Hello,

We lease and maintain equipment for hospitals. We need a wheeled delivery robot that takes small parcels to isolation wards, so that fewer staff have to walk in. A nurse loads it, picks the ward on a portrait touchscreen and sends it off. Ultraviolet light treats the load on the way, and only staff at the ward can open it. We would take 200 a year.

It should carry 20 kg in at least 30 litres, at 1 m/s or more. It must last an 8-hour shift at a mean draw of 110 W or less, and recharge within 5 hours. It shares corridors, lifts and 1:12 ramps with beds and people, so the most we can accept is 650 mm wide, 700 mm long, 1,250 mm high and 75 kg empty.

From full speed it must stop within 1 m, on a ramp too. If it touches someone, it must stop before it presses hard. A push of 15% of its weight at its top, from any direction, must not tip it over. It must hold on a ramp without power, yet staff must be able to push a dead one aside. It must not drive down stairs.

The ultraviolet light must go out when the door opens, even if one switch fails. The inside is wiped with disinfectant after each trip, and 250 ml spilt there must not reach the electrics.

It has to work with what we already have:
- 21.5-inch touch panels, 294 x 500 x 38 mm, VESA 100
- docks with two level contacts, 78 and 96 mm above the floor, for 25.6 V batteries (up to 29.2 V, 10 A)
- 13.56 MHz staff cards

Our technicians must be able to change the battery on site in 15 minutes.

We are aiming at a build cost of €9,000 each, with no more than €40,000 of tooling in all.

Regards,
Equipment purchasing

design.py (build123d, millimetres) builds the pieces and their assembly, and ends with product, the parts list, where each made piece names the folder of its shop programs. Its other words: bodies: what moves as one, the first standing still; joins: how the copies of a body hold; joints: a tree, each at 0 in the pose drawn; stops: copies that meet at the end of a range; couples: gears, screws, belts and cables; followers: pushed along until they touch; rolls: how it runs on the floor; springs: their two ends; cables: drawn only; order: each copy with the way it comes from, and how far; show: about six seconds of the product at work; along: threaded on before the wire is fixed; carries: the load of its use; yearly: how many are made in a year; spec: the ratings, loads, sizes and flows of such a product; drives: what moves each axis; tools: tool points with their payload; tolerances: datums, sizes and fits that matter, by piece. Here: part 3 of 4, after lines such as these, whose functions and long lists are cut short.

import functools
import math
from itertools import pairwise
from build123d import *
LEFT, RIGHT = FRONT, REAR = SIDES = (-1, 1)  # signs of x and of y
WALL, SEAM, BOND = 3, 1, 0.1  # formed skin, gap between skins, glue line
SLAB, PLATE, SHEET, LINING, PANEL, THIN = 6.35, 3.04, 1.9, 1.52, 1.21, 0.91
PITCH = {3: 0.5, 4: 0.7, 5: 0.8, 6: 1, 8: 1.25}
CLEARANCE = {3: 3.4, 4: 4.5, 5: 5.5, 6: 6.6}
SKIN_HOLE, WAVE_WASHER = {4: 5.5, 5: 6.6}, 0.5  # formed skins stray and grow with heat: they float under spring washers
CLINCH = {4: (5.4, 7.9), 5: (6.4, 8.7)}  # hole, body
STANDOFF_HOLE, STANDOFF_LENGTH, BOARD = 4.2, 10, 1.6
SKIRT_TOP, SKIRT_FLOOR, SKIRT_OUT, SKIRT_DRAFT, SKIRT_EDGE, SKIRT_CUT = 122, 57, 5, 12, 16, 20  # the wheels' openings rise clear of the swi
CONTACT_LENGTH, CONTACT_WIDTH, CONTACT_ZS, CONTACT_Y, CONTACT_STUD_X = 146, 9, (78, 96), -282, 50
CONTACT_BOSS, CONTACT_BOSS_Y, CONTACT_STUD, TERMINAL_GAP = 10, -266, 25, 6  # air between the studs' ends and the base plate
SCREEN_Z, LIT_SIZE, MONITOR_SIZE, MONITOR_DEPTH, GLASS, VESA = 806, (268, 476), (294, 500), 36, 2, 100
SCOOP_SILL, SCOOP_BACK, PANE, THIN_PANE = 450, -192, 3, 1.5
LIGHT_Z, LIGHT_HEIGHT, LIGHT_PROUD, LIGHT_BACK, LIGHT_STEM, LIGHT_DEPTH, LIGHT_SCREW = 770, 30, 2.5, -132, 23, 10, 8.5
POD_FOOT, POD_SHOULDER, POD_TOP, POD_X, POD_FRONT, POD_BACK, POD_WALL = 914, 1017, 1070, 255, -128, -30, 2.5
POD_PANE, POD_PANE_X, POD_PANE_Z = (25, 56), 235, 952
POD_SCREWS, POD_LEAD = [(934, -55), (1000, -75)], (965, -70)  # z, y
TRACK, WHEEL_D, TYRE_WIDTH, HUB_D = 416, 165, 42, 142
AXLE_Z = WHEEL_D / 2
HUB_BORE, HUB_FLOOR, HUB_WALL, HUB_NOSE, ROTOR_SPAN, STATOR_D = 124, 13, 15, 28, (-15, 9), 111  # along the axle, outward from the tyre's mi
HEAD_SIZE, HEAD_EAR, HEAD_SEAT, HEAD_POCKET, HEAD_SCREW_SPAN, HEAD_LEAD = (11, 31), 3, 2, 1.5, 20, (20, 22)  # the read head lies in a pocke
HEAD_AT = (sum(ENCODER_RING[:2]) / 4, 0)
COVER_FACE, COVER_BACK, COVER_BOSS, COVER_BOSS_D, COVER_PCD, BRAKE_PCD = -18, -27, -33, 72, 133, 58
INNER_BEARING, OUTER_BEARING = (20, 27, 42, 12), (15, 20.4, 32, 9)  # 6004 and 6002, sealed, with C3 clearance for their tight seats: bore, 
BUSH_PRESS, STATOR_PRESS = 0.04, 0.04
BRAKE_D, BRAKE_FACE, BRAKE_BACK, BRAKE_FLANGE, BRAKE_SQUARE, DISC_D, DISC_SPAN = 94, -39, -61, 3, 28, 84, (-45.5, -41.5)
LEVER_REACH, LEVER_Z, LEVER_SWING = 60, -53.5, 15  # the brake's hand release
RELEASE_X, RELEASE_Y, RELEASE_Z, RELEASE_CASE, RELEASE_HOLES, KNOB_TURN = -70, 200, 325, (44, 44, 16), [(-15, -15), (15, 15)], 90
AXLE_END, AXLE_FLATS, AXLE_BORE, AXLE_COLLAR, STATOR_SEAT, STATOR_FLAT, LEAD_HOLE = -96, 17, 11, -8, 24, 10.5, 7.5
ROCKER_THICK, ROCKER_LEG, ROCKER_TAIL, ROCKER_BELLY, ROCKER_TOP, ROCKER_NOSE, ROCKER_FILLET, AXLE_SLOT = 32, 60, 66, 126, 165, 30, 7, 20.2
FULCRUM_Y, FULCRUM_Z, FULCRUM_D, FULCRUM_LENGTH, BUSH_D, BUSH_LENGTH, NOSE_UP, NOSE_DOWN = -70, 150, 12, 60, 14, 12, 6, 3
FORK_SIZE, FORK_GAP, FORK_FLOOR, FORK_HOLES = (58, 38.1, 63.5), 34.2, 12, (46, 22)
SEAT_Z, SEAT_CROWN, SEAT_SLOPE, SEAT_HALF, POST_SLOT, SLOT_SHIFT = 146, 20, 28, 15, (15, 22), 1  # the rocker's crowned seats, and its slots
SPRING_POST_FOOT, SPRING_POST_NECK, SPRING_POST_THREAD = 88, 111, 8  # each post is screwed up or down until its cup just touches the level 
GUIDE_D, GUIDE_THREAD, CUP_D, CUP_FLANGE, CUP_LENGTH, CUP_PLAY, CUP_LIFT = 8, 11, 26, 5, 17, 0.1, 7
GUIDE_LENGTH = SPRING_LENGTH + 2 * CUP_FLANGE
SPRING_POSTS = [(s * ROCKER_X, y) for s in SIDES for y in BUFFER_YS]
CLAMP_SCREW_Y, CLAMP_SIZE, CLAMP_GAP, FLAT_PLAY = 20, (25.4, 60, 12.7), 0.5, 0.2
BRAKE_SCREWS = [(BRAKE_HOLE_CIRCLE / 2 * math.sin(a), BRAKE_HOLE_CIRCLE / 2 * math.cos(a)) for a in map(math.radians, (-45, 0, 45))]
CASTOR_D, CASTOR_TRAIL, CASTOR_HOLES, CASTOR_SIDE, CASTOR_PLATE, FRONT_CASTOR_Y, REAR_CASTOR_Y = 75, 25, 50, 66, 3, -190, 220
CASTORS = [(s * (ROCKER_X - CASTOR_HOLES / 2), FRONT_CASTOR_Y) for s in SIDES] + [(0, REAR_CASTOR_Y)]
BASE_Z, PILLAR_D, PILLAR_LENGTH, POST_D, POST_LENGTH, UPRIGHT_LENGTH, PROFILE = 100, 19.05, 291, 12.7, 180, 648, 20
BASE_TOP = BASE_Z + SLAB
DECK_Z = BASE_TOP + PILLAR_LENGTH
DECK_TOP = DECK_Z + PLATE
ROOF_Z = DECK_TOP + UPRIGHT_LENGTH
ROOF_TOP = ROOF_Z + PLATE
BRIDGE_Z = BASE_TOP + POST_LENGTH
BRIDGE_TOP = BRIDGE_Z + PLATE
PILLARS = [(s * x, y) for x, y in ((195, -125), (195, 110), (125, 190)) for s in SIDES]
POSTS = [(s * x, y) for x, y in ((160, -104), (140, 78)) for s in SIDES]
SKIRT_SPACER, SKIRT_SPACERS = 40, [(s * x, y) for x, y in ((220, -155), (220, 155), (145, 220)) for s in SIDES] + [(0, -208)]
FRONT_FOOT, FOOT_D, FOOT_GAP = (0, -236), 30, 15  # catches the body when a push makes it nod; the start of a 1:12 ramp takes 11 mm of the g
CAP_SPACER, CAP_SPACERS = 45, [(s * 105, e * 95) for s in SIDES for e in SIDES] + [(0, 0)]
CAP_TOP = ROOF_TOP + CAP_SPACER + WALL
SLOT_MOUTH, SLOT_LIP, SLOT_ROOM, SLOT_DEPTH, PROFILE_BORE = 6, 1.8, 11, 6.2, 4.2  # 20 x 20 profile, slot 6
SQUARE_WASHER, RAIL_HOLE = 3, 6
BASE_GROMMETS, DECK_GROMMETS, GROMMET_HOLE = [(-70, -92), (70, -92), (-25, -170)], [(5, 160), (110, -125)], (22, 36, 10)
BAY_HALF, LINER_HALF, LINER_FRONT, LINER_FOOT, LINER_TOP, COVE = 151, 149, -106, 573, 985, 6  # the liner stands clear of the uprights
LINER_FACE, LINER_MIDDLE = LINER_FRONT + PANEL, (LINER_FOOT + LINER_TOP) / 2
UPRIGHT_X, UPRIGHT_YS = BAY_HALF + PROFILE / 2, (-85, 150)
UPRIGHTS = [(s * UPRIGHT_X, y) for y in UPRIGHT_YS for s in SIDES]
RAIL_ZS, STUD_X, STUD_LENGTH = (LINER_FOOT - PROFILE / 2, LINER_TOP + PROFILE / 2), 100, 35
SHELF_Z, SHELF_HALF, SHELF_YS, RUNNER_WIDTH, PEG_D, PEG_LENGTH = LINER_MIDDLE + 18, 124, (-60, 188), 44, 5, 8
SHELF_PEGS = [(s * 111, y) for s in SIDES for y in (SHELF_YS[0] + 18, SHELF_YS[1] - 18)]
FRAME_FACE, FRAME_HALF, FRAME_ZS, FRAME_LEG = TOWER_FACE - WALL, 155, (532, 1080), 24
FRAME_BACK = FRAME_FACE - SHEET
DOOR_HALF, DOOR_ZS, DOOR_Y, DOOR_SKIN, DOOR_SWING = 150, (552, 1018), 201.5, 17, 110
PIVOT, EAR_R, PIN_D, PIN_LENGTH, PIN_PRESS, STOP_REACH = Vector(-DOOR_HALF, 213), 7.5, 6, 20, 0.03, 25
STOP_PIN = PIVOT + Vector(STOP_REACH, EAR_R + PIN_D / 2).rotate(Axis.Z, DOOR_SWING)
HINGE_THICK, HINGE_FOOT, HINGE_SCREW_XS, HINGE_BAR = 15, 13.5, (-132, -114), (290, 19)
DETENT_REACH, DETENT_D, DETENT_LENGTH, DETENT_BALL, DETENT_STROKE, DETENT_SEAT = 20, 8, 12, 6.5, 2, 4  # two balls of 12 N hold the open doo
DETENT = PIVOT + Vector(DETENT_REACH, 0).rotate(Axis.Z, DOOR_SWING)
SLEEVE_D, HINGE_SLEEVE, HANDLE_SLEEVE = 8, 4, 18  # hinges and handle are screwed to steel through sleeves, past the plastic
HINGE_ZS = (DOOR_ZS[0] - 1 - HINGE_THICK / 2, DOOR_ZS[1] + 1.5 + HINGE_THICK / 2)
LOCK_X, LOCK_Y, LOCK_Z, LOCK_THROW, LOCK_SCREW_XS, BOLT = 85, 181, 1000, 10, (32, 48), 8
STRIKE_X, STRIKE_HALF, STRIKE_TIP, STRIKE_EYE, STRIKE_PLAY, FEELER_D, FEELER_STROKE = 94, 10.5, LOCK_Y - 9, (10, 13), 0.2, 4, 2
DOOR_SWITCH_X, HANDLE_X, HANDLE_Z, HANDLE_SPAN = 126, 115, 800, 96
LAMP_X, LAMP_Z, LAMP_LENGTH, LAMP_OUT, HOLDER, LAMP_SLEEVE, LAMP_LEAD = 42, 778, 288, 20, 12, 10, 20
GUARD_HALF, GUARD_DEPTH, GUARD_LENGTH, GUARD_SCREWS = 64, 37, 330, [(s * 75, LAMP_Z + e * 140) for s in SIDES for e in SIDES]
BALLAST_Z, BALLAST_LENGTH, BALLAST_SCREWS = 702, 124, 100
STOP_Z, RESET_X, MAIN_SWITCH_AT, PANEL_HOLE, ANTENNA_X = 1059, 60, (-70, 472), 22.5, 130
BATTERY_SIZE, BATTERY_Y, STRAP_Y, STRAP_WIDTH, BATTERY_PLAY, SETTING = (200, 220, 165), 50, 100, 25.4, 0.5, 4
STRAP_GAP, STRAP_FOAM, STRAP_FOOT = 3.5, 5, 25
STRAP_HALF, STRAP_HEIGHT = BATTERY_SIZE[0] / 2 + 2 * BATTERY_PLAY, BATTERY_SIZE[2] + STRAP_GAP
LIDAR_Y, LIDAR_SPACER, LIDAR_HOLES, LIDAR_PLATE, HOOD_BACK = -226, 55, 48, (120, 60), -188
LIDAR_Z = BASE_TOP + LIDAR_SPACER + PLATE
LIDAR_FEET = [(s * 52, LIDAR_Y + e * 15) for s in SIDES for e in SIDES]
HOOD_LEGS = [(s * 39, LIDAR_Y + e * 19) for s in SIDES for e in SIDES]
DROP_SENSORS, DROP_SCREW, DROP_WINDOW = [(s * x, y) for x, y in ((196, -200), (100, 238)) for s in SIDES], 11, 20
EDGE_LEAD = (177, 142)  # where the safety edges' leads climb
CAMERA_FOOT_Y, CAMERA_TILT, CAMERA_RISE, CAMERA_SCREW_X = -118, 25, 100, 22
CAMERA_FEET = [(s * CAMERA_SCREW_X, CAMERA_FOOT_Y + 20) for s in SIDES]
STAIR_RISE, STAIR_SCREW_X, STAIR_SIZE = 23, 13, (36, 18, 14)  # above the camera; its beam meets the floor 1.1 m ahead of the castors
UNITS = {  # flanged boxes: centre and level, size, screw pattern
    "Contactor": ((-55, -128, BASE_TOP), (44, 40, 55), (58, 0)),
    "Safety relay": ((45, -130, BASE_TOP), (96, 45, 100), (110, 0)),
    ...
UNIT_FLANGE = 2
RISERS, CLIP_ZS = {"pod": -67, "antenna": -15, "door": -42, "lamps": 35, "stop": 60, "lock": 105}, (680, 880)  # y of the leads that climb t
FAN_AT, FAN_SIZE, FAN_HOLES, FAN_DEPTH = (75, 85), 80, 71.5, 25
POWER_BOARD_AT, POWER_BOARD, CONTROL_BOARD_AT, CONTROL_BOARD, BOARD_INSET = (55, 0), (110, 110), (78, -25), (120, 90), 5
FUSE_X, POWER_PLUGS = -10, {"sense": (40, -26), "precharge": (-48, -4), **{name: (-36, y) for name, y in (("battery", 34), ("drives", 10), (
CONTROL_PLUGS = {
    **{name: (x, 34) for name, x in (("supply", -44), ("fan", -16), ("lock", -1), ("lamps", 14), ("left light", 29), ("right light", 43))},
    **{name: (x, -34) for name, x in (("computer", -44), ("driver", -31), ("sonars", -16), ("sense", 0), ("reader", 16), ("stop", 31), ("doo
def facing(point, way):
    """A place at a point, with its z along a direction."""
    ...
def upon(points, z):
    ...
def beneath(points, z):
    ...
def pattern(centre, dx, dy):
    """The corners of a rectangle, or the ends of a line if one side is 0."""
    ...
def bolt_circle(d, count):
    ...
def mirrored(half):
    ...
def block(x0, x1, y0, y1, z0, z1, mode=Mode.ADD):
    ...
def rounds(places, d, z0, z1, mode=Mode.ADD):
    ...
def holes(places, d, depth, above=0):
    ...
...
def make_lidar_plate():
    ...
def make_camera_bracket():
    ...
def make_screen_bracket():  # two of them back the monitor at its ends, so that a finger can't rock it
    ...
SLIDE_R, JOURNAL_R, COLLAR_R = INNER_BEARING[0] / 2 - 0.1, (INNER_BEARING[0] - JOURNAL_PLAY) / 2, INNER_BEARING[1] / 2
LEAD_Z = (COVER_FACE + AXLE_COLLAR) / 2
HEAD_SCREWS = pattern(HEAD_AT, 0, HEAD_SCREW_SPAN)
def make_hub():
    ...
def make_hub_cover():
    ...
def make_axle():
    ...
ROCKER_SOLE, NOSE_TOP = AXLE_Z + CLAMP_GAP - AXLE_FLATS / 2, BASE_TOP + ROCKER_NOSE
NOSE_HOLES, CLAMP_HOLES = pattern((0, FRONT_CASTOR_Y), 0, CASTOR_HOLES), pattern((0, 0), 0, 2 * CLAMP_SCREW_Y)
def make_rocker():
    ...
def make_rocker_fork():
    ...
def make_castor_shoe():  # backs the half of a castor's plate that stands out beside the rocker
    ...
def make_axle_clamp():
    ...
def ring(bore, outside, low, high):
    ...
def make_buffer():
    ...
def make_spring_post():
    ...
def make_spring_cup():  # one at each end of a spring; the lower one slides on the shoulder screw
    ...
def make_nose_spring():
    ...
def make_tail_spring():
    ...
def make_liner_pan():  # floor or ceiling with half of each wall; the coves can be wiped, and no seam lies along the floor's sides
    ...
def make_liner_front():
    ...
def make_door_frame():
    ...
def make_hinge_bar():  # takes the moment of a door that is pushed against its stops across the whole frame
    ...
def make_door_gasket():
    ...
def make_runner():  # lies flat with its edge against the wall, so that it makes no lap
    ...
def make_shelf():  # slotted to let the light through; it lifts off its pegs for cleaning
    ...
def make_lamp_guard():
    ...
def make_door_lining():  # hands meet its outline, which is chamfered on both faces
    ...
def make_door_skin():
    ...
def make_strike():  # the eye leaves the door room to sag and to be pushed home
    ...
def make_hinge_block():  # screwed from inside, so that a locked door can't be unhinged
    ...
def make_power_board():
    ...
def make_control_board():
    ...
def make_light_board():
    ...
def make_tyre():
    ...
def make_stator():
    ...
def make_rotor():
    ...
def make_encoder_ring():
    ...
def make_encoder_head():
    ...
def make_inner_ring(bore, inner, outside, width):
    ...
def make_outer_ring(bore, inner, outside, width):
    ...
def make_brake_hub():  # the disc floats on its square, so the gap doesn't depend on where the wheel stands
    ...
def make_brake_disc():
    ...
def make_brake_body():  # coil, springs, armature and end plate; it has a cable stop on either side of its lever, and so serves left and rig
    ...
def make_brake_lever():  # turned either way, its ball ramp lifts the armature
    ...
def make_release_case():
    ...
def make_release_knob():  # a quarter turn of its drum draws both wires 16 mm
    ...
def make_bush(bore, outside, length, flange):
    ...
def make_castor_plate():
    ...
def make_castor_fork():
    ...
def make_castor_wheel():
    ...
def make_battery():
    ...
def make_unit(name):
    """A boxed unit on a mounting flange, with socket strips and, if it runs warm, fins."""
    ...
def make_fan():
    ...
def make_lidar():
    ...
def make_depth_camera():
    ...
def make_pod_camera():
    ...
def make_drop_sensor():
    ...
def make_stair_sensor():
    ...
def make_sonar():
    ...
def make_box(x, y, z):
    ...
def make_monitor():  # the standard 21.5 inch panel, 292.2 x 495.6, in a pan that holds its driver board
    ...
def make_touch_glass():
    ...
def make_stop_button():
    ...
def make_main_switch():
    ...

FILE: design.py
def make_reset_button():
    with BuildPart() as part:
        turned([(0, -32), (10.3, -32), (10.3, -14), (11, -14), (11, 0), (14.5, 0), (14.5, 4), (12.5, 6), (11, 6), (11, 5), (0, 5)])
    return part.part


def make_cable_clip():
    with BuildPart() as part:
        block(-6, 6, -10, 10, 0, 1.5)
        block(-1.5, 1.5, -2.5, 2.5, 0, PROFILE / 2)
        loop = [facing((0, 2.5, PROFILE / 2), (0, 1, 0))]
        rounds(loop, 7, -5, 0)
        holes(loop, 4.4, 5)
    return part.part


def make_square_washer():  # takes the screw's head to the profile's corners, off the lips of the slot
    with BuildPart() as part:
        add(make_box(PROFILE, PROFILE, SQUARE_WASHER))
        holes([Pos()], CLEARANCE[5], 0, SQUARE_WASHER)
    return part.part


def make_panel_nut():
    with BuildPart() as part:
        with BuildSketch():
            RegularPolygon(12.5, 8, major_radius=False, rotation=22.5)
            Circle(11, mode=Mode.SUBTRACT)
        extrude(amount=5)
    return part.part


def make_lock():
    way = BOLT / 2 + 0.05
    with BuildPart() as part:
        block(LOCK_X - 62, LOCK_X, FRAME_BACK - 26, FRAME_BACK, -13, 13)
        block(LOCK_X - 20, STRIKE_X + 7, STRIKE_TIP - 10, STRIKE_TIP - 2, -8, 8)  # holds the feeler
        holes([facing((STRIKE_X + SHEET / 2, STRIKE_TIP, 0), (0, 1, 0))], FEELER_D + 0.1, 9)
        block(LOCK_X - 18 - LOCK_THROW, LOCK_X, LOCK_Y - way, LOCK_Y + way, -way, way, Mode.SUBTRACT)
        holes([facing((x, FRAME_BACK, 0), (0, 1, 0)) for x in LOCK_SCREW_XS], 4, 9)
    return part.part


def make_lock_bolt():  # its bevel lets the door be pushed shut without power; with the cap off it can be pushed back by hand
    tip = LOCK_THROW + 5
    with BuildPart() as part:
        extrude(outline_of([(-18, -BOLT / 2), (tip, -BOLT / 2), (tip, 0.5 - BOLT / 2), (tip + 0.5 - BOLT, BOLT / 2), (-18, BOLT / 2)]), BOLT / 2, both=True)
    return part.part


def make_detent_body():
    with BuildPart() as part:
        turned([(0, -DETENT_LENGTH), (DETENT_D / 2 - 0.5, -DETENT_LENGTH), (DETENT_D / 2, 0.5 - DETENT_LENGTH), (DETENT_D / 2, 0), (0, 0)])
        holes([Pos()], DETENT_BALL + 0.1, DETENT_BALL + 0.5)
    return part.part


def make_detent_ball():
    with BuildPart() as part, Locations((0, 0, DETENT_STROKE - DETENT_BALL / 2)):
        Sphere(DETENT_BALL / 2)
    return part.part


def make_handle():
    half = HANDLE_SPAN / 2
    with BuildPart() as part:
        with BuildSketch(Plane.YZ):
            add(outline_of(mirrored([(half + 6, -20), (half + 6, 32)]), 14))
            add(outline_of(mirrored([(half - 6, -30), (half - 6, 24)]), 6), mode=Mode.SUBTRACT)
        extrude(amount=6, both=True)
        split(bisect_by=Plane.XY)
        holes(beneath(pattern((0, 0), 0, HANDLE_SPAN), 0), 4, 10)
    return part.part


def make_lamp():  # T5 tube with G5 caps
    half = LAMP_LENGTH / 2
    with BuildPart() as part:
        turned([(0, -half - 7), (3.5, -half - 7), (3.5, -half), (8, -half), (8, half), (3.5, half), (3.5, half + 7), (0, half + 7)])
    return part.part


def make_lamp_holder():  # a closed cap, whose sleeve seals round the tube
    mouth = [facing((0, HOLDER / 2, LAMP_OUT), (0, 1, 0))]
    with BuildPart() as part:
        block(-9, 9, -HOLDER / 2, HOLDER / 2, 0, LAMP_OUT + 9)
        rounds(mouth, 20, -2, LAMP_SLEEVE)
        holes(mouth, 16 - BUSH_PRESS, 0, LAMP_SLEEVE)
        holes(mouth, 7, HOLDER / 2 + 2)
        holes([Rot(180, 0, 0)], 3, 9)
    return part.part


def make_ballast():
    with BuildPart() as part:
        block(-18, 18, -BALLAST_LENGTH / 2, BALLAST_LENGTH / 2, 0, 22)
        holes(beneath(pattern((0, 0), 0, BALLAST_SCREWS), 0), 3, 9)
    return part.part


def make_grommet(hole, panel, bore):
    r = hole / 2
    with BuildPart() as part:
        turned([(bore / 2, -2.5), (r - 0.5, -2.5), (r + 0.8, -0.5), (r + 0.8, 0), (r, 0), (r, panel), (r + 3, panel), (r + 3, panel + 2), (bore / 2, panel + 2)])
    return part.part


@functools.cache
def make_screw(kind, d, length):
    """ISO 4762 cap screws, ISO 7380 button screws and pan-head tapping screws."""
    tip = [(0, -length), (0.39 * d, -length), (d / 2, 0.12 * d - length), (d / 2, 0)]
    if kind == "ISO4762":
        r, high, key = {3: 2.75, 4: 3.5, 5: 4.25, 6: 5}[d], d, {3: 2.5, 4: 3, 5: 4, 6: 5}[d]
        head = [(r, 0), (r, 0.9 * d), (r - 0.08 * d, d)]
    else:
        r, high, key = {2.2: 2.1, 3: 2.85, 4: 3.8, 5: 4.75, 6: 5.25}[d], 0.55 * d, {2.2: 1.3, 3: 2, 4: 2.5, 5: 3, 6: 4}[d]
        head = [(r, 0), (r, 0.15 * high), (0.88 * r, 0.45 * high), (0.68 * r, 0.78 * high), (0.43 * r, high)]
    if kind == "TAPPING":
        tip, high = [(0, -length), (0.1 * d, -length), (d / 2, 0.8 * d - length), (d / 2, 0)], 0.83 * d
        head = [(r, 0), (r, 0.55 * high), (0.65 * r, high)]
    with BuildPart() as part:
        turned(tip + head + [(0, high)])
        with BuildSketch(Plane.XY.offset(high)):
            RegularPolygon(key / 2, 6, major_radius=False)
        extrude(amount=-0.55 * high, mode=Mode.SUBTRACT)
    return part.part


def make_shoulder_screw():  # ISO 7379
    tip = -GUIDE_LENGTH - GUIDE_THREAD
    with BuildPart() as part:
        turned([(0, tip), (2.3, tip), (3, tip + 0.7), (3, -GUIDE_LENGTH), (GUIDE_D / 2 - 0.3, -GUIDE_LENGTH), (GUIDE_D / 2, 0.3 - GUIDE_LENGTH), (GUIDE_D / 2, 0), (6.5, 0), (6.5, 5), (6, 5.5), (0, 5.5)])
        with BuildSketch(Plane.XY.offset(5.5)):
            RegularPolygon(2, 6, major_radius=False)
        extrude(amount=-3.3, mode=Mode.SUBTRACT)
    return part.part


def make_set_screw(d, length):
    with BuildPart() as part:
        turned([(0, -length), (0.35 * d, -length), (d / 2, 0.15 * d - length), (d / 2, 0), (0, 0)])
        with BuildSketch():
            RegularPolygon(d / 4, 6, major_radius=False)
        extrude(amount=-0.6 * d, mode=Mode.SUBTRACT)
    return part.part


def make_nut(d, flats, height, insert=0):
    with BuildPart() as part:
        with BuildSketch():
            RegularPolygon(flats / 2, 6, major_radius=False)
            Circle(d / 2, mode=Mode.SUBTRACT)
        extrude(amount=height)
        if insert:
            turned([(d / 2, height), (0.47 * flats, height), (0.4 * flats, height + insert), (d / 2, height + insert)])
    return part.part


def make_clinch_nut(d):
    shank, body = (size / 2 for size in CLINCH[d])
    with BuildPart() as part:
        turned([(d / 2, -0.9), (shank, -0.9), (shank, 0), (body, 0), (body, 2), (d / 2, 2)])
    return part.part

def make_slot_nut():
    with BuildPart() as part:
        section = mirrored([(2.85, -0.4), (2.85, -SLOT_LIP), (5.2, -SLOT_LIP), (5.2, -3.2), (2.9, -5.5)])
        extrude(outline_of(section, 0, Plane.XZ), 5, both=True)
        holes([Pos()], 5, 6)
    return part.part


def make_spacer(length):  # hexagon spacer, M5 male below and female above
    with BuildPart() as part:
        with BuildSketch():
            RegularPolygon(5, 6, major_radius=False)
        extrude(amount=length)
        rounds([Pos()], 5, -7, 0)
        holes([Pos(0, 0, length)], 5, 12)
    return part.part


def make_pin(d, length, lead=0.6):
    with BuildPart() as part:
        turned([(0, 0), (d / 2 - lead, 0), (d / 2, lead), (d / 2, length - lead), (d / 2 - lead, length), (0, length)])
    return part.part


def make_stud(d, length):
    with BuildPart() as part:
        turned([(0, 0), (d / 2, 0), (d / 2, length - 0.6), (d / 2 - 0.6, length), (0, length)])
    return part.part


def each(places, piece):
    return [place * piece for place in places]


def on_wheels(places=(Pos(),)):
    return [wheel * place for wheel in WHEELS for place in places]


def on_rockers(places):
    return [rocker * place for rocker in ROCKERS for place in places]


def lifted(places, height):
    return [place * Pos(0, 0, height) for place in places]


def behind(places, depth):
    return [inside(place, depth) for place in places]


if __name__ == "__main__":
    cap, button = (functools.partial(make_screw, kind) for kind in ("ISO4762", "ISO7380"))
    half_turns, fork = [Rot(0, 0, 0), Rot(0, 0, 180)], Pos(0, FULCRUM_Y, BASE_TOP)
    lidar, hood_legs = Pos(0, LIDAR_Y, LIDAR_Z), beneath(HOOD_LEGS, LIDAR_Z)
    pod_panes = [Plane.XZ.location * Pos(s * POD_PANE_X, POD_PANE_Z, -POD_FRONT) for s in SIDES]
    light_boards = behind(LIGHT_SEATS, LIGHT_DEPTH)
    ears = [Pos(PIVOT.X, PIVOT.Y, DOOR_ZS[0]) * Rot(180, 0, 0), Pos(PIVOT.X, PIVOT.Y, DOOR_ZS[1])]
    detents = upon([(DETENT.X, DETENT.Y)], DOOR_ZS[0] - 1) + beneath([(DETENT.X, DETENT.Y)], DOOR_ZS[1] + 1)
    pin_zs = (HINGE_ZS[0] + HINGE_THICK / 2 - 14, HINGE_ZS[1] - HINGE_THICK / 2 + 14 - PIN_LENGTH)
    holders = [Plane((x, LINER_FACE, z), (math.copysign(1, z - LAMP_Z), 0, 0), (0, 1, 0)).location for x, z in HOLDER_POINTS]  # y toward the tube
    unit = {name: Pos(*at) * Rot(0, 180 * (name == "Main fuse"), 0) * make_unit(name) for name, (at, _, _) in UNITS.items()}
    wired = behind(CONTACT_SEATS[::3], CONTACT_BOSS_Y - CONTACT_Y + 2.4)
    skirt_seats, cap_seats = beneath(SKIRT_SPACERS, SKIRT_FLOOR), upon(CAP_SPACERS, CAP_TOP)
    assembly = Compound(children=[
        make_base_plate(),  # Base plate-1
        Pos(*FRONT_FOOT) * make_front_foot(),  # Front foot-1
        Pos(*FRONT_FOOT, BASE_TOP) * cap(6, 20),  # Foot screw-1
        *each(upon(CASTORS, 0), make_castor_plate()),  # Castor plate
        *each(upon(CASTORS, 0), make_castor_fork()),  # Castor fork
        *each([facing((x, y + CASTOR_TRAIL, CASTOR_D / 2), (1, 0, 0)) for x, y in CASTORS], make_castor_wheel()),  # Castor wheel
        *each(upon(CASTOR_SCREWS, BASE_TOP), button(6, 20)),  # Castor screw
        *each(upon(NOSE_SCREWS, NOSE_TOP), cap(6, 50)),  # Nose screw
        *each(beneath(CASTOR_BOLTS, BASE_Z - CASTOR_PLATE), make_nut(6, 10, 5.2, 1.8)),  # Castor nut
        *each(upon(CASTORS[:2], 0), make_castor_shoe()),  # Castor shoe
        *each(on_wheels(), make_axle()),  # Axle
        *each(on_wheels([facing((0, 0, LEAD_Z), (1, 0, 0))]), ring(LEAD_HOLE - 1, LEAD_HOLE + BUSH_PRESS, 6, COLLAR_R + 1)),  # Lead sleeve
        *each(on_wheels(), make_stator()),  # Motor stator
        *each(on_wheels(), make_rotor()),  # Motor rotor
        *each(on_wheels(), make_hub()),  # Wheel hub
        *each(on_wheels(), make_tyre()),  # Tyre
        *each(on_wheels(), make_hub_cover()),  # Hub cover
        *each(on_wheels(beneath(bolt_circle(COVER_PCD, 6), COVER_BACK)), cap(4, 12)),  # Hub screw
        *each(on_wheels([Pos(0, 0, COVER_FACE - INNER_BEARING[3])]), make_inner_ring(*INNER_BEARING)),  # Inboard bearing inner ring
        *each(on_wheels([Pos(0, 0, COVER_FACE - INNER_BEARING[3])]), make_outer_ring(*INNER_BEARING)),  # Inboard bearing outer ring
        *each(on_wheels([Pos(0, 0, HUB_WALL)]), make_inner_ring(*OUTER_BEARING)),  # Outboard bearing inner ring
        *each(on_wheels([Pos(0, 0, HUB_WALL)]), make_outer_ring(*OUTER_BEARING)),  # Outboard bearing outer ring
        *each(on_wheels(), make_encoder_ring()),  # Encoder ring
        *each(on_wheels(), make_encoder_head()),  # Encoder head
        *each(on_wheels(upon(HEAD_SCREWS, HEAD_SEAT + HEAD_EAR)), button(3, 8)),  # Encoder screw
        *each(on_wheels(), make_brake_hub()),  # Brake hub
        *each(on_wheels(beneath(bolt_circle(BRAKE_PCD, 3), COVER_BOSS - BRAKE_FLANGE)), button(4, 10)),  # Brake hub screw
        *each(on_wheels(), make_brake_disc()),  # Brake disc
        *each(on_wheels(), make_brake_body()),  # Brake body
        *each(on_wheels(), make_brake_lever()),  # Brake lever
        *each(on_wheels(beneath([(z, y) for y, z in BRAKE_SCREWS], BRAKE_BACK - ROCKER_THICK)), cap(5, 40)),  # Brake screw
        *each(ROCKERS, make_rocker()),  # Rocker
        *each(lifted(ROCKERS, AXLE_Z - AXLE_FLATS / 2), make_axle_clamp()),  # Axle clamp
        *each(on_rockers(beneath(CLAMP_HOLES, AXLE_Z - AXLE_FLATS / 2 - CLAMP_SIZE[2])), cap(6, 25)),  # Clamp screw
        *each(on_rockers([facing((s * ROCKER_THICK / 2, FULCRUM_Y, FULCRUM_Z), (s, 0, 0)) for s in SIDES]), make_bush(FULCRUM_D + 0.04, BUSH_D + BUSH_PRESS, BUSH_LENGTH, 20)),  # Rocker bush
        *each(on_rockers([fork]), make_rocker_fork()),  # Rocker fork
        *each(on_rockers([facing((-FULCRUM_LENGTH / 2, FULCRUM_Y, FULCRUM_Z), (1, 0, 0))]), make_pin(FULCRUM_D, FULCRUM_LENGTH)),  # Rocker pin
        *each(on_rockers(upon(pattern((0, FULCRUM_Y), FORK_HOLES[0], 0), FULCRUM_Z + FULCRUM_D / 2 + 12)), make_set_screw(5, 12)),  # Pin set screw
        *each(beneath(FORK_SCREWS, BASE_Z), cap(6, 20)),  # Fork screw
        *each(upon(SPRING_POSTS, BASE_TOP), make_buffer()),  # Buffer
        *each(upon(SPRING_POSTS, 0), make_spring_post()),  # Spring post
        *each(beneath(SPRING_POSTS, BASE_Z), make_nut(SPRING_POST_THREAD, 13, 6.8)),  # Spring post nut
        *each(upon(SPRING_POSTS, SEAT_Z) + beneath(SPRING_POSTS, SEAT_Z + GUIDE_LENGTH), make_spring_cup()),  # Spring cup
        *each(upon(SPRING_POSTS[::2], SEAT_Z + CUP_FLANGE), make_nose_spring()),  # Nose spring
        *each(upon(SPRING_POSTS[1::2], SEAT_Z + CUP_FLANGE), make_tail_spring()),  # Tail spring
        *each(upon(SPRING_POSTS, SEAT_Z + GUIDE_LENGTH), make_shoulder_screw()),  # Spring guide screw
        *each(upon(POSTS, BASE_TOP), make_post()),  # Bridge post
        Pos(0, 0, BRIDGE_Z) * make_bridge(),  # Bridge-1
        *each(beneath(UNIT_SCREWS["Motor driver"], BRIDGE_Z), make_clinch_nut(4)),  # Bridge nut
        *each(beneath(POSTS, BASE_Z) + upon(POSTS, BRIDGE_TOP), cap(6, 16)),  # Post screw
        Pos(0, BATTERY_Y, BASE_TOP) * make_battery(),  # Battery-1
        *each([Pos(0, BATTERY_Y, BASE_TOP) * turn * Pos(0, BATTERY_SIZE[1] / 2 + BATTERY_PLAY) for turn in half_turns[::-1]], make_battery_stop()),  # Battery stop
        *each(upon(sorted(STOP_SCREWS, key=lambda p: p[1]), BASE_TOP + SHEET), button(4, 8)),  # Stop screw
        Pos(0, STRAP_Y, BASE_TOP) * make_battery_strap(),  # Battery strap-1
        Pos(0, STRAP_Y, BASE_TOP + STRAP_HEIGHT - STRAP_FOAM) * make_strap_pad(),  # Strap pad-1
        *each(upon(STRAP_SCREWS, BASE_TOP + SHEET), button(4, 8)),  # Strap screw
        unit["Contactor"],  # Contactor-1
        unit["Safety relay"],  # Safety relay-1
        *each(upon(BASE_SCREWS, BASE_TOP + UNIT_FLANGE), button(4, 8)),  # Relay screw
        unit["Motor driver"],  # Motor driver-1
        *each(upon(UNIT_SCREWS["Motor driver"], BRIDGE_TOP + UNIT_FLANGE), button(4, 8)),  # Driver screw
        Pos(*POWER_BOARD_AT, BRIDGE_Z + STANDOFF_LENGTH) * make_power_board(),  # Power board-1
        Pos(*CONTROL_BOARD_AT, DECK_Z + STANDOFF_LENGTH) * make_control_board(),  # Control board-1
        *each(upon(POWER_SCREWS, BRIDGE_Z) + upon(CONTROL_SCREWS, DECK_Z), ring(3, STANDOFF_HOLE, 0, STANDOFF_LENGTH)),  # Standoff
        *each(lifted(upon(POWER_SCREWS, BRIDGE_Z) + upon(CONTROL_SCREWS, DECK_Z), STANDOFF_LENGTH + BOARD), button(3, 8)),  # Board screw
        Pos(0, 0, LIDAR_Z) * make_lidar_plate(),  # Lidar plate-1
        *each(beneath(LIDAR_FEET, LIDAR_Z - PLATE), make_spacer(LIDAR_SPACER)),  # Lidar spacer
        lidar * make_lidar(),  # Lidar-1
        make_lidar_hood(),  # Lidar hood-1
        *each(hood_legs, ring(3, 4, -6, 0)),  # Hood insert
        *each(lifted(beneath(pattern((0, LIDAR_Y), LIDAR_HOLES, LIDAR_HOLES), LIDAR_Z) + hood_legs, PLATE), button(3, 8)),  # Lidar screw
        *each(beneath(LIDAR_FEET, BASE_Z), button(5, 16)),  # Lidar foot screw
        *each(half_turns[::-1], make_hatch_ledge()),  # Hatch ledge
        *each(upon(LEDGE_SCREWS, BASE_TOP + LINING), button(4, 6)),  # Ledge screw
        *each(upon(DROP_SENSORS, BASE_Z), make_drop_sensor()),  # Drop sensor
        *each(upon(DROP_SCREWS, BASE_TOP), button(3, 12)),  # Drop sensor screw
        *each(upon(DROP_SENSORS, BASE_TOP), make_bush(3.5, GROMMET_HOLE[2] + 0.4, 7, 14)),  # Sensor grommet
        Pos(*EDGE_LEAD, BASE_Z) * make_grommet(GROMMET_HOLE[2], SLAB, 4),  # Edge grommet-1
        *each(upon(BASE_GROMMETS, BASE_Z), make_grommet(GROMMET_HOLE[0], SLAB, 9)),  # Base grommet
        *each(upon(PILLARS, BASE_TOP), make_pillar()),  # Pillar
        *each(beneath(PILLARS, BASE_Z) + upon(PILLARS, DECK_TOP), cap(6, 16)),  # Pillar screw
        *each(beneath(SKIRT_SPACERS, BASE_Z), make_spacer(SKIRT_SPACER)),  # Skirt spacer
        make_skirt(),  # Skirt-1
        *each(skirt_seats, ring(5.3, 10, 0, WAVE_WASHER)),  # Skirt washer
        *each(lifted(skirt_seats, WAVE_WASHER), button(5, 12)),  # Skirt screw
        make_bumper_edge(),  # Bumper safety edge-1
        make_rear_edge(),  # Rear safety edge-1
        make_contact_block(),  # Contact block-1
        *each([Plane.XZ.location * Pos(0, z, -CONTACT_Y) for z in CONTACT_ZS], make_charging_strip()),  # Charging strip
        *each(behind(CONTACT_SEATS, 0), make_pin(3, CONTACT_STUD, 0.3)),  # Contact stud
        *each(behind(CONTACT_SEATS, CONTACT_BOSS_Y - CONTACT_Y), make_nut(3, 5.5, 2.4)),  # Contact nut
        *each(wired, ring(3.2, 6, 0, 0.8)),  # Ring terminal
        *each(lifted(wired, 0.8), make_nut(3, 5.5, 2.4, 1.6)),  # Terminal nut
        make_deck(),  # Deck-1
        *each(beneath(DECK_SCREWS + FAN_SCREWS + CAMERA_FEET, DECK_Z) + upon(UNDER_DECK_SCREWS, DECK_TOP), make_clinch_nut(4)),  # Deck nut
        *each(behind(UNDER_SEAM_SEATS + OVER_SEAM_SEATS + TOP_SEATS, WALL + BOND + PLATE), make_clinch_nut(4)),  # Tab nut
        *each(upon(DECK_GROMMETS, DECK_Z), make_grommet(GROMMET_HOLE[1], PLATE, 30)),  # Deck grommet
        unit["Computer"],  # Computer-1
        unit["Converter"],  # Converter-1
        unit["Speaker"],  # Speaker-1
        unit["Main fuse"],  # Main fuse-1
        *each(upon(DECK_SCREWS, DECK_TOP + UNIT_FLANGE) + beneath(UNIT_SCREWS["Main fuse"], DECK_Z - UNIT_FLANGE), button(4, 8)),  # Deck screw
        make_release_bracket(),  # Release bracket-1
        RELEASE_SEAT * make_release_case(),  # Brake release case-1
        RELEASE_SEAT * make_release_knob(),  # Brake release knob-1
        *each(beneath(RELEASE_FEET, DECK_Z - SHEET) + RELEASE_SCREW_SEATS, button(4, 8)),  # Release screw
        Pos(*FAN_AT, DECK_TOP) * make_fan(),  # Fan-1
        *each(upon(FAN_SCREWS, DECK_TOP + FAN_DEPTH), cap(4, 30)),  # Fan screw
        Pos(0, CAMERA_FOOT_Y, DECK_TOP) * make_camera_bracket(),  # Camera bracket-1
        CAMERA_PLACE * make_depth_camera(),  # Depth camera-1
        CAMERA_PLACE * Pos(0, STAIR_RISE) * make_stair_sensor(),  # Stair sensor-1
        *each(behind([CAMERA_PLACE * Pos(*screw) for screw in CAMERA_SCREWS], SHEET), button(3, 8)),  # Camera screw
        *each(upon(CAMERA_FEET, DECK_TOP + SHEET), button(4, 8)),  # Camera foot screw
        *each(upon(UPRIGHTS, DECK_TOP), make_upright()),  # Upright
        *each(beneath(UPRIGHTS, DECK_Z) + upon(UPRIGHTS, ROOF_TOP), button(5, 12)),  # Upright screw
        *each([Pos(-BAY_HALF, y, z) * Rot(0, 90, 0) for z in RAIL_ZS for y in UPRIGHT_YS], make_rail()),  # Cross rail
        *each(RAIL_SEATS + lifted(STUD_SEATS, PROFILE), make_square_washer()),  # Rail washer
        *each(lifted(RAIL_SEATS, SQUARE_WASHER), button(5, 35)),  # Rail screw
        *each([Plane(p.position, (0, 1, 0), Plane(p).z_dir).location for p in BRACKET_SEATS], make_slot_nut()),  # Slot nut
        make_roof(),  # Roof-1
        *each(beneath(CAP_SPACERS, ROOF_Z), make_clinch_nut(5)),  # Roof nut
        *each(upon(CAP_SPACERS, ROOF_TOP), make_spacer(CAP_SPACER)),  # Cap spacer
        *each(upon(pattern((0, 0), 2 * ANTENNA_X, 0), ROOF_TOP), make_box(22, 90, 12)),  # Antenna
        make_liner_front(),  # Liner front-1
        *each([Pos(0, 0, LINER_FOOT), Pos(0, 0, LINER_TOP) * Rot(0, 180, 0)], make_liner_pan()),  # Liner pan
        *each(STUD_SEATS, make_stud(5, STUD_LENGTH)),  # Liner stud
        *each(lifted(STUD_SEATS, PROFILE + SQUARE_WASHER), make_nut(5, 8, 4.7, 1.5)),  # Liner nut
        make_door_frame(),  # Door frame-1
        *each([Pos(0, 0, z) for z in HINGE_ZS], make_hinge_bar()),  # Hinge bar
        *each(CLIP_SEATS, make_cable_clip()),  # Cable clip
        *each(behind(on_liner(LAMP_LEAD_POINTS, REAR), 0), make_grommet(GROMMET_HOLE[2], PANEL, 2)),  # Lamp grommet
        *each([Pos(0, sum(SHELF_YS) / 2) * turn for turn in half_turns[::-1]], make_runner()),  # Shelf runner
        *each(upon(SHELF_PEGS, SHELF_Z), make_stud(PEG_D, PEG_LENGTH)),  # Shelf peg
        Pos(0, 0, SHELF_Z) * make_shelf(),  # Shelf-1
        *each(holders, make_lamp_holder()),  # Lamp holder
        *each(on_liner(HOLDER_POINTS, FRONT), button(3, 8)),  # Holder screw
        *each([Pos(s * LAMP_X, LINER_FACE + LAMP_OUT, LAMP_Z) for s in SIDES], make_lamp()),  # UV lamp
        Plane.XZ.location * Pos(0, BALLAST_Z, -LINER_FRONT) * make_ballast(),  # Lamp ballast-1
        *each(on_liner(BALLAST_POINTS, REAR), button(3, 8)),  # Ballast screw
        Pos(0, LINER_FACE, LAMP_Z) * make_lamp_guard(),  # Lamp guard-1
        *each(lifted(on_liner(GUARD_SCREWS, REAR), THIN), button(4, 6)),  # Guard screw
        *each(on_liner(GUARD_SCREWS, FRONT), make_clinch_nut(4)),  # Guard nut
        Pos(0, 0, LOCK_Z) * make_lock(),  # Lock case-1
        Pos(LOCK_X, LOCK_Y, LOCK_Z) * make_lock_bolt(),  # Lock bolt-1
        facing((STRIKE_X + SHEET / 2, STRIKE_TIP, LOCK_Z), (0, -1, 0)) * make_pin(FEELER_D, 8, 0.3),  # Lock feeler-1
        *each(LOCK_SEATS, button(4, 8)),  # Lock screw
        Plane.XZ.location * Pos(DOOR_SWITCH_X, LOCK_Z, -FRAME_BACK) * make_box(32, 14, 8),  # Door switch-1
        Pos(0, FRAME_FACE) * make_door_gasket(),  # Door gasket-1
        make_door_lining(),  # Door lining-1
        DOOR_PLACE * make_door_skin(),  # Door skin-1
        DOOR_PLACE * Pos(*HANDLE_HOLES[0], HANDLE_SLEEVE - BOND) * Pos(0, HANDLE_SPAN / 2) * make_handle(),  # Door handle-1
        *each(behind(HANDLE_SEATS, LINING), ring(4.3, SLEEVE_D, 0, HANDLE_SLEEVE)),  # Handle sleeve
        *each(HANDLE_SEATS, button(4, 25)),  # Handle screw
        Pos(0, 0, LOCK_Z) * make_strike(),  # Strike-1
        facing((DOOR_SWITCH_X, DOOR_Y + LINING, LOCK_Z), (0, 1, 0)) * make_pin(12, 5, 0.3),  # Door magnet-1
        *each(ears, make_bush(PIN_D + 0.06, PIN_D + 2 + BUSH_PRESS, 4, 12)),  # Door bush
        *each([Pos(0, 0, z) for z in HINGE_ZS], make_hinge_block()),  # Hinge block
        *each([Pos(PIVOT.X, PIVOT.Y, z) for z in pin_zs], make_pin(PIN_D, PIN_LENGTH)),  # Hinge pin
        *each([Pos(STOP_PIN.X, STOP_PIN.Y, z) for z in pin_zs], make_pin(PIN_D, PIN_LENGTH)),  # Door stop pin
        *each(detents, make_detent_body()),  # Detent body
        *each(detents, make_detent_ball()),  # Detent ball
        *each(HINGE_SEATS, ring(4.3, SLEEVE_D, 0, HINGE_SLEEVE)),  # Hinge sleeve
        *each(behind(HINGE_SEATS, SHEET + SLAB), cap(4, 20)),  # Hinge screw
        *each([Pos(0, 0, SCREEN_Z) * Rot(0, turn, 0) for turn in (0, 180)], make_screen_bracket()),  # Screen bracket
        *each(lifted(BRACKET_SEATS, PLATE), button(5, 16)),  # Screen bracket screw
        GLASS_PLACE * Pos(0, 0, -GLASS) * make_monitor(),  # Screen-1
        GLASS_PLACE * make_touch_glass(),  # Touch glass-1
        GLASS_PLACE * make_screen_gasket(),  # Screen gasket-1
        *each([facing((x, MONITOR_BACK + PLATE, z), (0, 1, 0)) for x, z in pattern((0, SCREEN_Z), VESA, VESA)], button(4, 8)),  # Screen screw
        *each(half_turns, make_base_shell()),  # Base shell
        make_front_hatch(),  # Front hatch-1
        make_rear_hatch(),  # Rear hatch-1
        *each(TONGUE_SEATS, make_hatch_tongue()),  # Hatch tongue
        *each(lifted(SONAR_SEATS, 2 * BOND), make_sonar()),  # Sonar
        READER_SEAT * Pos(0, 0, BOND) * make_reader_pad(),  # Reader pad-1
        inside(READER_SEAT, WALL + 3 * BOND) * make_box(44, 20, 5),  # Card reader-1
        make_tower_front(),  # Tower front shell-1
        BEZEL_PLACE * make_bezel(),  # Screen bezel-1
        make_scoop(),  # Camera scoop-1
        make_red_window(),  # Camera window-1
        make_left_lens(),  # Left light lens-1
        make_right_lens(),  # Right light lens-1
        *each(behind(light_boards, -BOARD), make_light_board()),  # Light board
        *each([board * Pos(0, e * LIGHT_SCREW, BOARD) for board in light_boards for e in SIDES], make_screw("TAPPING", 2.2, 6.5)),  # Light screw
        make_left_pod(),  # Left pod-1
        make_right_pod(),  # Right pod-1
        *each(lifted(pod_panes, -THIN_PANE), make_pod_window()),  # Pod window
        *each(lifted(pod_panes, -POD_WALL), make_pod_camera()),  # Pod camera
        *each(behind(POD_SEATS, -2 * BOND), ring(4, 5, -6, 0)),  # Pod insert

        *each(behind(POD_SEATS, WALL), button(4, 10)),  # Pod screw
        *each([Pos(0, 0, LIGHT_Z) * Rot(0, turn, 0) for turn in (180, 0)], make_seam_tab()),  # Seam tab
        *each(lifted(WAIST_SEATS, -WALL - 3 * BOND), ring(4, 5, -6, 0)),  # Seam insert
        make_tower_rear(),  # Tower rear shell-1
        SWITCH_SEATS[0] * make_stop_button(),  # Emergency stop button-1
        SWITCH_SEATS[1] * Pos(0, 0, 3 * BOND) * make_main_switch(),  # Main switch-1
        SWITCH_SEATS[2] * make_reset_button(),  # Reset button-1
        *each([inside(place, WALL + gap) for place, gap in zip(SWITCH_SEATS, (0, 2 * BOND, 0))], make_panel_nut()),  # Panel nut
        *each(SKIN_SEATS, ring(4.3, 9, 0, WAVE_WASHER)),  # Skin washer
        *each(lifted(SKIN_SEATS, WAVE_WASHER), button(4, 10)),  # Skin screw
        make_top_cap(),  # Top cap-1
        *each(cap_seats, ring(5.3, 10, 0, WAVE_WASHER)),  # Cap washer
        *each(lifted(cap_seats, WAVE_WASHER), button(5, 12)),  # Cap screw
    ])


# ---------------------------------------------------------------- the loom

RED, GREY, BLUE, JET, AMBER = (f"{colour} rubber" for colour in ("red", "grey", "blue", "black", "orange"))
CABLE_BEND, SOCKET_Z, CHANNEL_X, ATTIC_Z = 3.6, 15, LINER_HALF + PROFILE / 2, ROOF_Z - 15  # bend radius in diameters; the loom climbs between the uprights


def cable(d, finish, *corners, body="chassis", fixed=0, bend=CABLE_BEND, ends=None):
    """Straight runs between rounded corners. The first so many points are fixed to the chassis, the others to the body; a pull wire's ends have bodies of their own."""
    points = [Vector(corner) for corner in corners]
    ways = [(b - a).normalized() for a, b in pairwise(points)]
    stations = [(points[0], ways[0])]
    for corner, (u, v) in zip(points[1:], pairwise(ways)):
        reach = bend * d * math.tan(math.radians(u.get_angle(v)) / 2)
        stations += [(corner - u * reach, u), (corner + v * reach, v)]
    stations.append((points[-1], ways[-1]))
    bodies = ["chassis" if k < fixed else body for k in range(len(stations))]
    if ends:
        bodies[0], bodies[-1] = ends
    return {"d": d, "finish": finish, "through": [[on, list(point), list(way)] for on, (point, way) in zip(bodies, stations)]}


def upright_run(at, *levels, shift=(0, 0)):
    return [(at[0] + shift[0], at[1] + shift[1], z) for z in levels]


def power_plug(name, level, dx=0):
    """From a plug on the power board up to a level."""
    x, y = POWER_PLUGS[name]
    return upright_run(POWER_BOARD_AT, BRIDGE_Z + STANDOFF_LENGTH + BOARD, level, shift=(x + dx, y))


def control_plug(name, level, dx=0):
    x, y = CONTROL_PLUGS[name]
    return upright_run(CONTROL_BOARD_AT, DECK_Z + STANDOFF_LENGTH + BOARD, level, shift=(x + dx, y))


def socket(name, way, across, out):
    """From a unit's socket strip straight out, along x or y."""
    (x, y, z), size, _ = UNITS[name]
    way, middle = Vector(way), Vector(x, y, z + SOCKET_Z)
    mouth = middle + way * (abs(way.dot(Vector(size))) / 2 - 2) + Vector(abs(way.Y), abs(way.X)) * across
    return [mouth, mouth + way * out]


def terminal(name, shift, level):
    """Down onto a terminal on top of a unit."""
    at, size, _ = UNITS[name]
    return upright_run(at, level, at[2] + size[2], shift=shift)


def into(place, depth, out, x=0, y=0):
    """Straight into the back of a fitting that sits at a place."""
    return [(place * Pos(x, y, -reach)).position for reach in (depth + out, depth)]


def front_way(dx, dy, *levels):
    return upright_run(DECK_GROMMETS[1], *levels, shift=(dx, dy))


def rear_way(dx, dy, *levels):
    return upright_run(DECK_GROMMETS[0], *levels, shift=(dx, dy))


def drive_cables(n, hand, side):
    wheel, rocker, grommet, brake_x = WHEELS[n - 1], f"{hand} rocker", BASE_GROMMETS[n - 1], side * (TRACK / 2 + LEVER_Z)
    wire_y, wire_z = RELEASE_Y + RELEASE_CASE[2] / 2, AXLE_Z + LEVER_REACH

    def on_axle(*points):
        return [(wheel * Pos(*point)).position for point in points]

    return [
        cable(8, JET, *socket("Motor driver", (0, -1), 24 * side, 31), *upright_run(grommet, 200, AXLE_Z - 15), (grommet[0], 0, AXLE_Z), *on_axle((0, 0, LEAD_Z - 9)), body=rocker, fixed=6),
        *[cable(2, finish, *on_axle((0, y, LEAD_Z - 9), (0, y, LEAD_Z), (38, y, LEAD_Z)), body=rocker) for y, finish in ((-2.05, AMBER), (0, BLUE), (2.05, RED))],  # the phases, 1.5 mm2
        cable(1.2, GREY, *on_axle((2.3, 0, LEAD_Z - 9), (2.3, 0, LEAD_Z - 2.1), (20, 0, LEAD_Z - 2.1), *upright_run(HEAD_LEAD, LEAD_Z - 2.1, 8), (HEAD_AT[0] - 4, 6, 8)), body=rocker),
        cable(3.5, GREY, *socket("Motor driver", (0, -1), 37 * side, 22), (UNITS["Motor driver"][0][0] + 37 * side, -83, 270), (side * 130, -70, 255),
              *upright_run((brake_x, -43), 235, 124), (brake_x, -34, AXLE_Z + 32.4), body=rocker, fixed=9),
        cable(5, JET, (RELEASE_X + 10 * side, wire_y, RELEASE_Z), *upright_run((brake_x, wire_y), RELEASE_Z, wire_z), (brake_x, 5, wire_z),
              bend=10, ends=("release knob", f"{hand} brake lever")),  # Bowden cable
    ]


def tower_cables(n, side):
    x, pod_y, lead_y, lead_x, edge = side * CHANNEL_X, RISERS["pod"], LINER_FRONT - 13, side * (LAMP_X - LAMP_LEAD), EDGE_SEATS[n - 1].position

    def light_core(core, finish):
        end, level = into(LIGHT_SEATS[n - 1], LIGHT_DEPTH + BOARD, 32, core * 0.9), 460 + 5 * n + core
        return cable(1.5, finish, *control_plug(("left light", "right light")[n - 1], level, core * 1.25), (end[0].X, end[0].Y, level), *end)

    def from_computer(y, level, riser):
        """To the foot of a riser: straight on the left, over the control board on the right."""
        mouth, corner = socket("Computer", (side, 0), y - UNITS["Computer"][0][1], 23 if side < 0 else 16)
        return [mouth, corner] + [(corner.X, y, level)] * (side > 0) + [(x, RISERS[riser], level)]

    def holder(z):
        return [(lead_x, lead_y, z), (lead_x, LINER_FRONT + 11, z), (side * (LAMP_X - 9), LINER_FRONT + 11, z)]

    low, high = (z for _, z in HOLDER_POINTS[:2])
    lug = Vector(side * (CONTACT_STUD_X - 3), CONTACT_BOSS_Y + 2.8, CONTACT_ZS[n - 1])  # plus is the lower strip, far from the base plate
    return [
        cable(3.5, JET, *from_computer(-38, 500, "pod"), (x, pod_y, POD_LEAD[0]), (side * POD_PANE_X, POD_LEAD[1] - 1, POD_LEAD[0]), (side * POD_PANE_X, POD_FRONT + POD_WALL + 18, POD_LEAD[0])),
        cable(2.5, JET, *from_computer(10, 510, "antenna"), (x, RISERS["antenna"], ATTIC_Z), *upright_run((side * 65, 35), ATTIC_Z, ROOF_TOP + 6), (side * (ANTENNA_X - 11), 35, ROOF_TOP + 6)),
        *[light_core(core, finish) for core, finish in zip(SIDES, (RED, JET))],
        cable(2, "white rubber", (side * 10, lead_y, BALLAST_Z + BALLAST_LENGTH / 2), (side * 10, lead_y, LAMP_Z), (lead_x, lead_y, LAMP_Z + 40), *holder(high)),
        cable(2, "white rubber", *upright_run((side * 6, lead_y), BALLAST_Z - BALLAST_LENGTH / 2, low), *holder(low)),
        cable(3, AMBER, *upright_run(DROP_SENSORS[n - 1], BASE_Z, 200), (side * 150, -160, 240), *terminal("Safety relay", (40 * side, -16), 240)),
        cable(3, AMBER, *upright_run(DROP_SENSORS[n + 1], BASE_Z, 124), (side * 170, 222, 124), (side * 170, 120, 215), (side * 170, -70, 215), (side * 110, -112, 248), *terminal("Safety relay", (40 * side, 16), 248)),
        cable(3, AMBER, edge, *upright_run((EDGE_LEAD[0], edge.Y), edge.Z, 185 + 10 * n), (EDGE_LEAD[0], -100 + 30 * side, 222), *terminal("Safety relay", (40, 5 * side), 222 + 4 * n)),
        cable(3.5, (RED, JET)[n - 1], lug, lug + Vector(-14 * side, 8, (82 - lug.Z) / 2), (side * 25, -215, 82), *upright_run(BASE_GROMMETS[2], 82, 325, shift=(side * 2.5, 0)), *power_plug("charge", 325, side * 2.5)[::-1]),
    ]


def from_battery(x, y):
    return [(x, reach, BASE_TOP + 128) for reach in (BATTERY_Y + BATTERY_SIZE[1] / 2 + 14, y)]


def under_fuse(x, level):
    (_, y, z), size, _ = UNITS["Main fuse"]
    return upright_run((x, y), z - size[2], level)


def to_door_switch(x, level):
    return [*upright_run((x, 170), level, LOCK_Z), (x, FRAME_BACK - 8, LOCK_Z)]


def to_lock(dx, level):
    return upright_run((LOCK_X + dx, 175), level, LOCK_Z + 13)


CABLES = [
    # 25.6 V, single cores of 4 mm2
    cable(5, RED, *from_battery(-12, UNITS["Main fuse"][0][1]), under_fuse(-12, 0)[0]),
    cable(5, RED, *under_fuse(16, 345), *rear_way(-6, -3, 345, 447), *into(SWITCH_SEATS[1], 38, 36, y=-5)),
    cable(5, RED, *power_plug("battery", 360, 3.6), *rear_way(6, -3, 360, 457), *into(SWITCH_SEATS[1], 38, 36, y=5)),
    cable(5, JET, *from_battery(12, 194), (12, 194, 330), *power_plug("battery", 330, -3.6)[::-1]),
    cable(5, RED, *power_plug("drives", 357, 3.6), *terminal("Contactor", (8, 0), 357)),
    cable(5, RED, *socket("Motor driver", (0, -1), 2, 30)[:1], *terminal("Contactor", (-9, 0), BRIDGE_TOP + SOCKET_Z)),
    cable(5, JET, *power_plug("drives", 346, -3.6), (-55, -100, 346), *socket("Motor driver", (0, -1), 11, 39)[::-1]),
    # 25.6 V, pairs
    cable(5, RED, *power_plug("converter", 374), (0, 40, 374), *rear_way(0, -11.5, 374, DECK_TOP + SOCKET_Z), *socket("Converter", (1, 0), -4, 0)[:1]),
    cable(4, RED, *power_plug("safety", 338), *terminal("Safety relay", (-10, 3), 338)),
    cable(2.5, RED, *power_plug("precharge", 332), *terminal("Safety relay", (-18, 3), 332)),
    # stop circuit
    cable(5, AMBER, *into(SWITCH_SEATS[0], 42, 73)[::-1], (0, 75, ATTIC_Z - 12), *upright_run((CHANNEL_X, RISERS["stop"]), ATTIC_Z - 12, 522), *front_way(8, 8, 522, 262), *terminal("Safety relay", (24, 8), 262)),
    cable(2.5, AMBER, *into(SWITCH_SEATS[2], 32, 28)[::-1], *into(SWITCH_SEATS[0], 42, 18, x=-6)),
    cable(4, AMBER, *terminal("Safety relay", (-40, 0), 226)[::-1], *terminal("Contactor", (15, -13), 226)),
    cable(4, AMBER, *socket("Motor driver", (1, 0), -48, 16), *terminal("Safety relay", (-26, 16), BRIDGE_TOP + SOCKET_Z)),
    cable(3, AMBER, *control_plug("stop", 440), *front_way(0, 9, 440, 275), *terminal("Safety relay", (10, 8), 275)),
    cable(3, AMBER, *[(CAMERA_PLACE * Pos(x, STAIR_RISE, 4)).position for x in (STAIR_SIZE[0] / 2, 70)], *front_way(-10, 0, 470, 282), *terminal("Safety relay", (10, -8), 282)),
    # 12 V and data
    cable(5, RED, *socket("Converter", (-1, 0), -22, 90), *socket("Computer", (-1, 0), 50, 52)[::-1]),
    cable(3, GREY, *from_battery(0, 187), (0, 187, 285), *rear_way(-9, 6, 315, 468), *control_plug("battery", 468)[::-1]),
    cable(3, GREY, *power_plug("sense", 365), *front_way(0, 0, 365, 432), *control_plug("sense", 432)[::-1]),
    cable(5, RED, *socket("Converter", (1, 0), -22, 62), (18, 40, 445), *control_plug("supply", 445)[::-1]),
    cable(7, JET, *socket("Computer", (0, -1), -25, 92), (-100, -140, 490), *upright_run((-100, MONITOR_BACK - 11), 545, SCREEN_Z - 190)),
    cable(4, JET, *socket("Computer", (0, -1), 0, 50), *[(CAMERA_PLACE * Pos(x, 0, 11)).position for x in (-75, -36)]),
    cable(5, BLUE, *socket("Computer", (0, -1), 25, 22), (-50, -70, 480), *front_way(8, -6, 480, 270), (118, -175, LIDAR_Z + 10), (0, -175, LIDAR_Z + 10), (0, LIDAR_Y + 30, LIDAR_Z + 10)),
    cable(2.5, JET, *socket("Computer", (1, 0), 55, 16), (4, 75, 475), (80, 137, 475), *socket("Speaker", (0, -1), 0, 15)[::-1]),
    cable(4, GREY, *socket("Computer", (1, 0), -25, 22), (10, -5, 448), *control_plug("computer", 448)[::-1]),
    cable(4, GREY, *control_plug("driver", 452), *front_way(0, -10, 452, 330), (-20, -150, 330), (-78, -150, 330), *socket("Motor driver", (0, -1), -11, 45)[::-1]),
    cable(3, GREY, *control_plug("sonars", 460, -2), *front_way(-8, -7, 460, 345), (55, -166, 310), (55, -166, 115), (0, -183, 115), *into(SONAR_SEATS[0], 16, 75)),
    cable(3, GREY, *control_plug("sonars", 488, 2), *rear_way(0, 10, 488, 370), (60, 180, 300), (70, 190, 120), (105, 210, 130), *into(SONAR_SEATS[2], 16, 30, y=4)),
    cable(3, GREY, *into(SONAR_SEATS[2], 16, 22, y=-4)[::-1], *into(SONAR_SEATS[1], 16, 22, y=-4)),
    cable(3, GREY, *control_plug("reader", 450), *front_way(-8, 8, 450, 378), (60, -118, 378), *into(READER_SEAT, WALL + 5 + 3 * BOND, 30)),
    cable(2.5, JET, *control_plug("fan", 442), *upright_run(FAN_AT, 442, DECK_TOP + FAN_DEPTH, shift=(-24, -36))),
    cable(3, BLUE, *control_plug("lock", 480), *upright_run((CHANNEL_X, RISERS["lock"]), 480, ATTIC_Z), (5, 110, ATTIC_Z), *upright_run((5, LOCK_Y), ATTIC_Z, LOCK_Z), (LOCK_X - 62, LOCK_Y, LOCK_Z)),
    cable(3.5, BLUE, *control_plug("door", 445), *upright_run((CHANNEL_X, RISERS["door"]), 445, ATTIC_Z + 7), (LOCK_X - 30, 30, ATTIC_Z + 7), *to_lock(-30, ATTIC_Z + 7)),
    # the lamps are fed through the switch at the door's free edge, and then through the lock's contact
    cable(3.5, BLUE, *control_plug("lamps", 495), *upright_run((CHANNEL_X, RISERS["lamps"]), 495, ATTIC_Z + 7), (DOOR_SWITCH_X + 8, 70, ATTIC_Z + 7), *to_door_switch(DOOR_SWITCH_X + 8, ATTIC_Z + 7)),
    cable(3.5, BLUE, *to_door_switch(DOOR_SWITCH_X - 8, ATTIC_Z)[::-1], *to_lock(-10, ATTIC_Z)),
    cable(3.5, BLUE, *to_lock(-50, ATTIC_Z + 7)[::-1], *upright_run((0, LINER_FRONT - 13), ATTIC_Z + 7, BALLAST_Z + BALLAST_LENGTH / 2)),
    *[run for n, hand, side in ((1, "left", LEFT), (2, "right", RIGHT)) for run in drive_cables(n, hand, side) + tower_cables(n, side)],
]


# ---------------------------------------------------------------- the product

UP, DOWN, FORE, AFT = [0, 0, 1], [0, 0, -1], [0, -1, 0], [0, 1, 0]
WHITE, DARK, BLACK, STEEL = "#e9ecea plastic", "#39413f plastic", "#1b1d1f plastic", "stainless steel"
WHITE_PAINT, BLACK_PAINT = "#e9ecea paint", "black paint"


def copies(name, *numbers):
    """Copy names: the first so many, or from one number to another."""
    return [f"{name}-{n}" for n in range(numbers[0] if len(numbers) > 1 else 1, numbers[-1] + 1)]


def put(names, way=None, travel=30, **more):
    return {"put": [names] if isinstance(names, str) else names, **({"from": list(way), "travel": travel} if way else {}), **more}


def group(name, *steps):
    return {"group": name, "steps": list(steps)}


def along(name, first, places, travel=25):
    """One step for each copy that comes in along the z of its own place."""
    return [put(f"{name}-{first + k}", Plane(place).z_dir, travel) for k, place in enumerate(places)]


def made(material, finish, *names, **more):
    return {name: {"folder": name.lower().replace(" ", "_"), "material": material, "finish": finish, **more} for name in names}


def standard(size, *names, **more):
    return {name: {"bought": size, **more} for name in names}


def bought(what, grams, finish, **more):
    return {"bought": what, "grams": grams, "finish": finish, **more}


def threads(d, points, start, stop, male=False, pitch=None):
    return [{"male": male, "d": d, "pitch": pitch or PITCH[d], "from": [x, y, start], "to": [x, y, stop]} for x, y in points]


def joined(how, name, others, first=1):
    """Joins successive copies of a piece to the copies listed."""
    return [[f"{name}-{first + k}", other, how] for k, other in enumerate(others)]


MOTOR = "frameless outer-rotor brushless motor 24 V 250 W, 124 x 24, 7 N m, with Hall sensors"
BRAKE = "spring-applied power-off brake 8 N m, 94 across, held open by 5 W at 12 V after a pull-in pulse of 24 V, closing in 35 ms, gap set by its maker, with hand release lever and lever contact"
RELEASE = "quarter-turn knob for two Bowden cables, with a detent at each end"
PLUNGER = "smooth press-in ball plunger 8 x 12, stainless, 10 to 18 N"
EDGE = "pressure-sensitive safety edge of skinned polyurethane foam, 8.2 kohm, made to contour, 18 high, tripping at 3 mm and giving two thirds of its depth"
ENCODER = "magnetic ring encoder, 4096 counts"
CASTOR = "swivel plate castor 75 mm, ball-bearing, polyurethane, 60 kg"
LOCK = "solenoid latch 12 V 12 W, pulsed, with a bevelled spring-thrown bolt, 10 mm, and two 3 A contacts that close when its feeler is pressed and its bolt is out"
ORIGIN = [(0, 0)]

PIECES = {
    **made("ABS", WHITE, "Base shell", "Front hatch", "Rear hatch", "Tower front shell", "Tower rear shell", "Screen bezel", "Door skin", "Hatch tongue"),
    **made("ABS", DARK, "Top cap"),
    **made("ABS", BLACK, "Skirt"),
    **made("resin", WHITE_PAINT, "Left pod", "Right pod", "Camera scoop"),
    **made("PA12", BLACK, "Contact block", "Seam tab"),
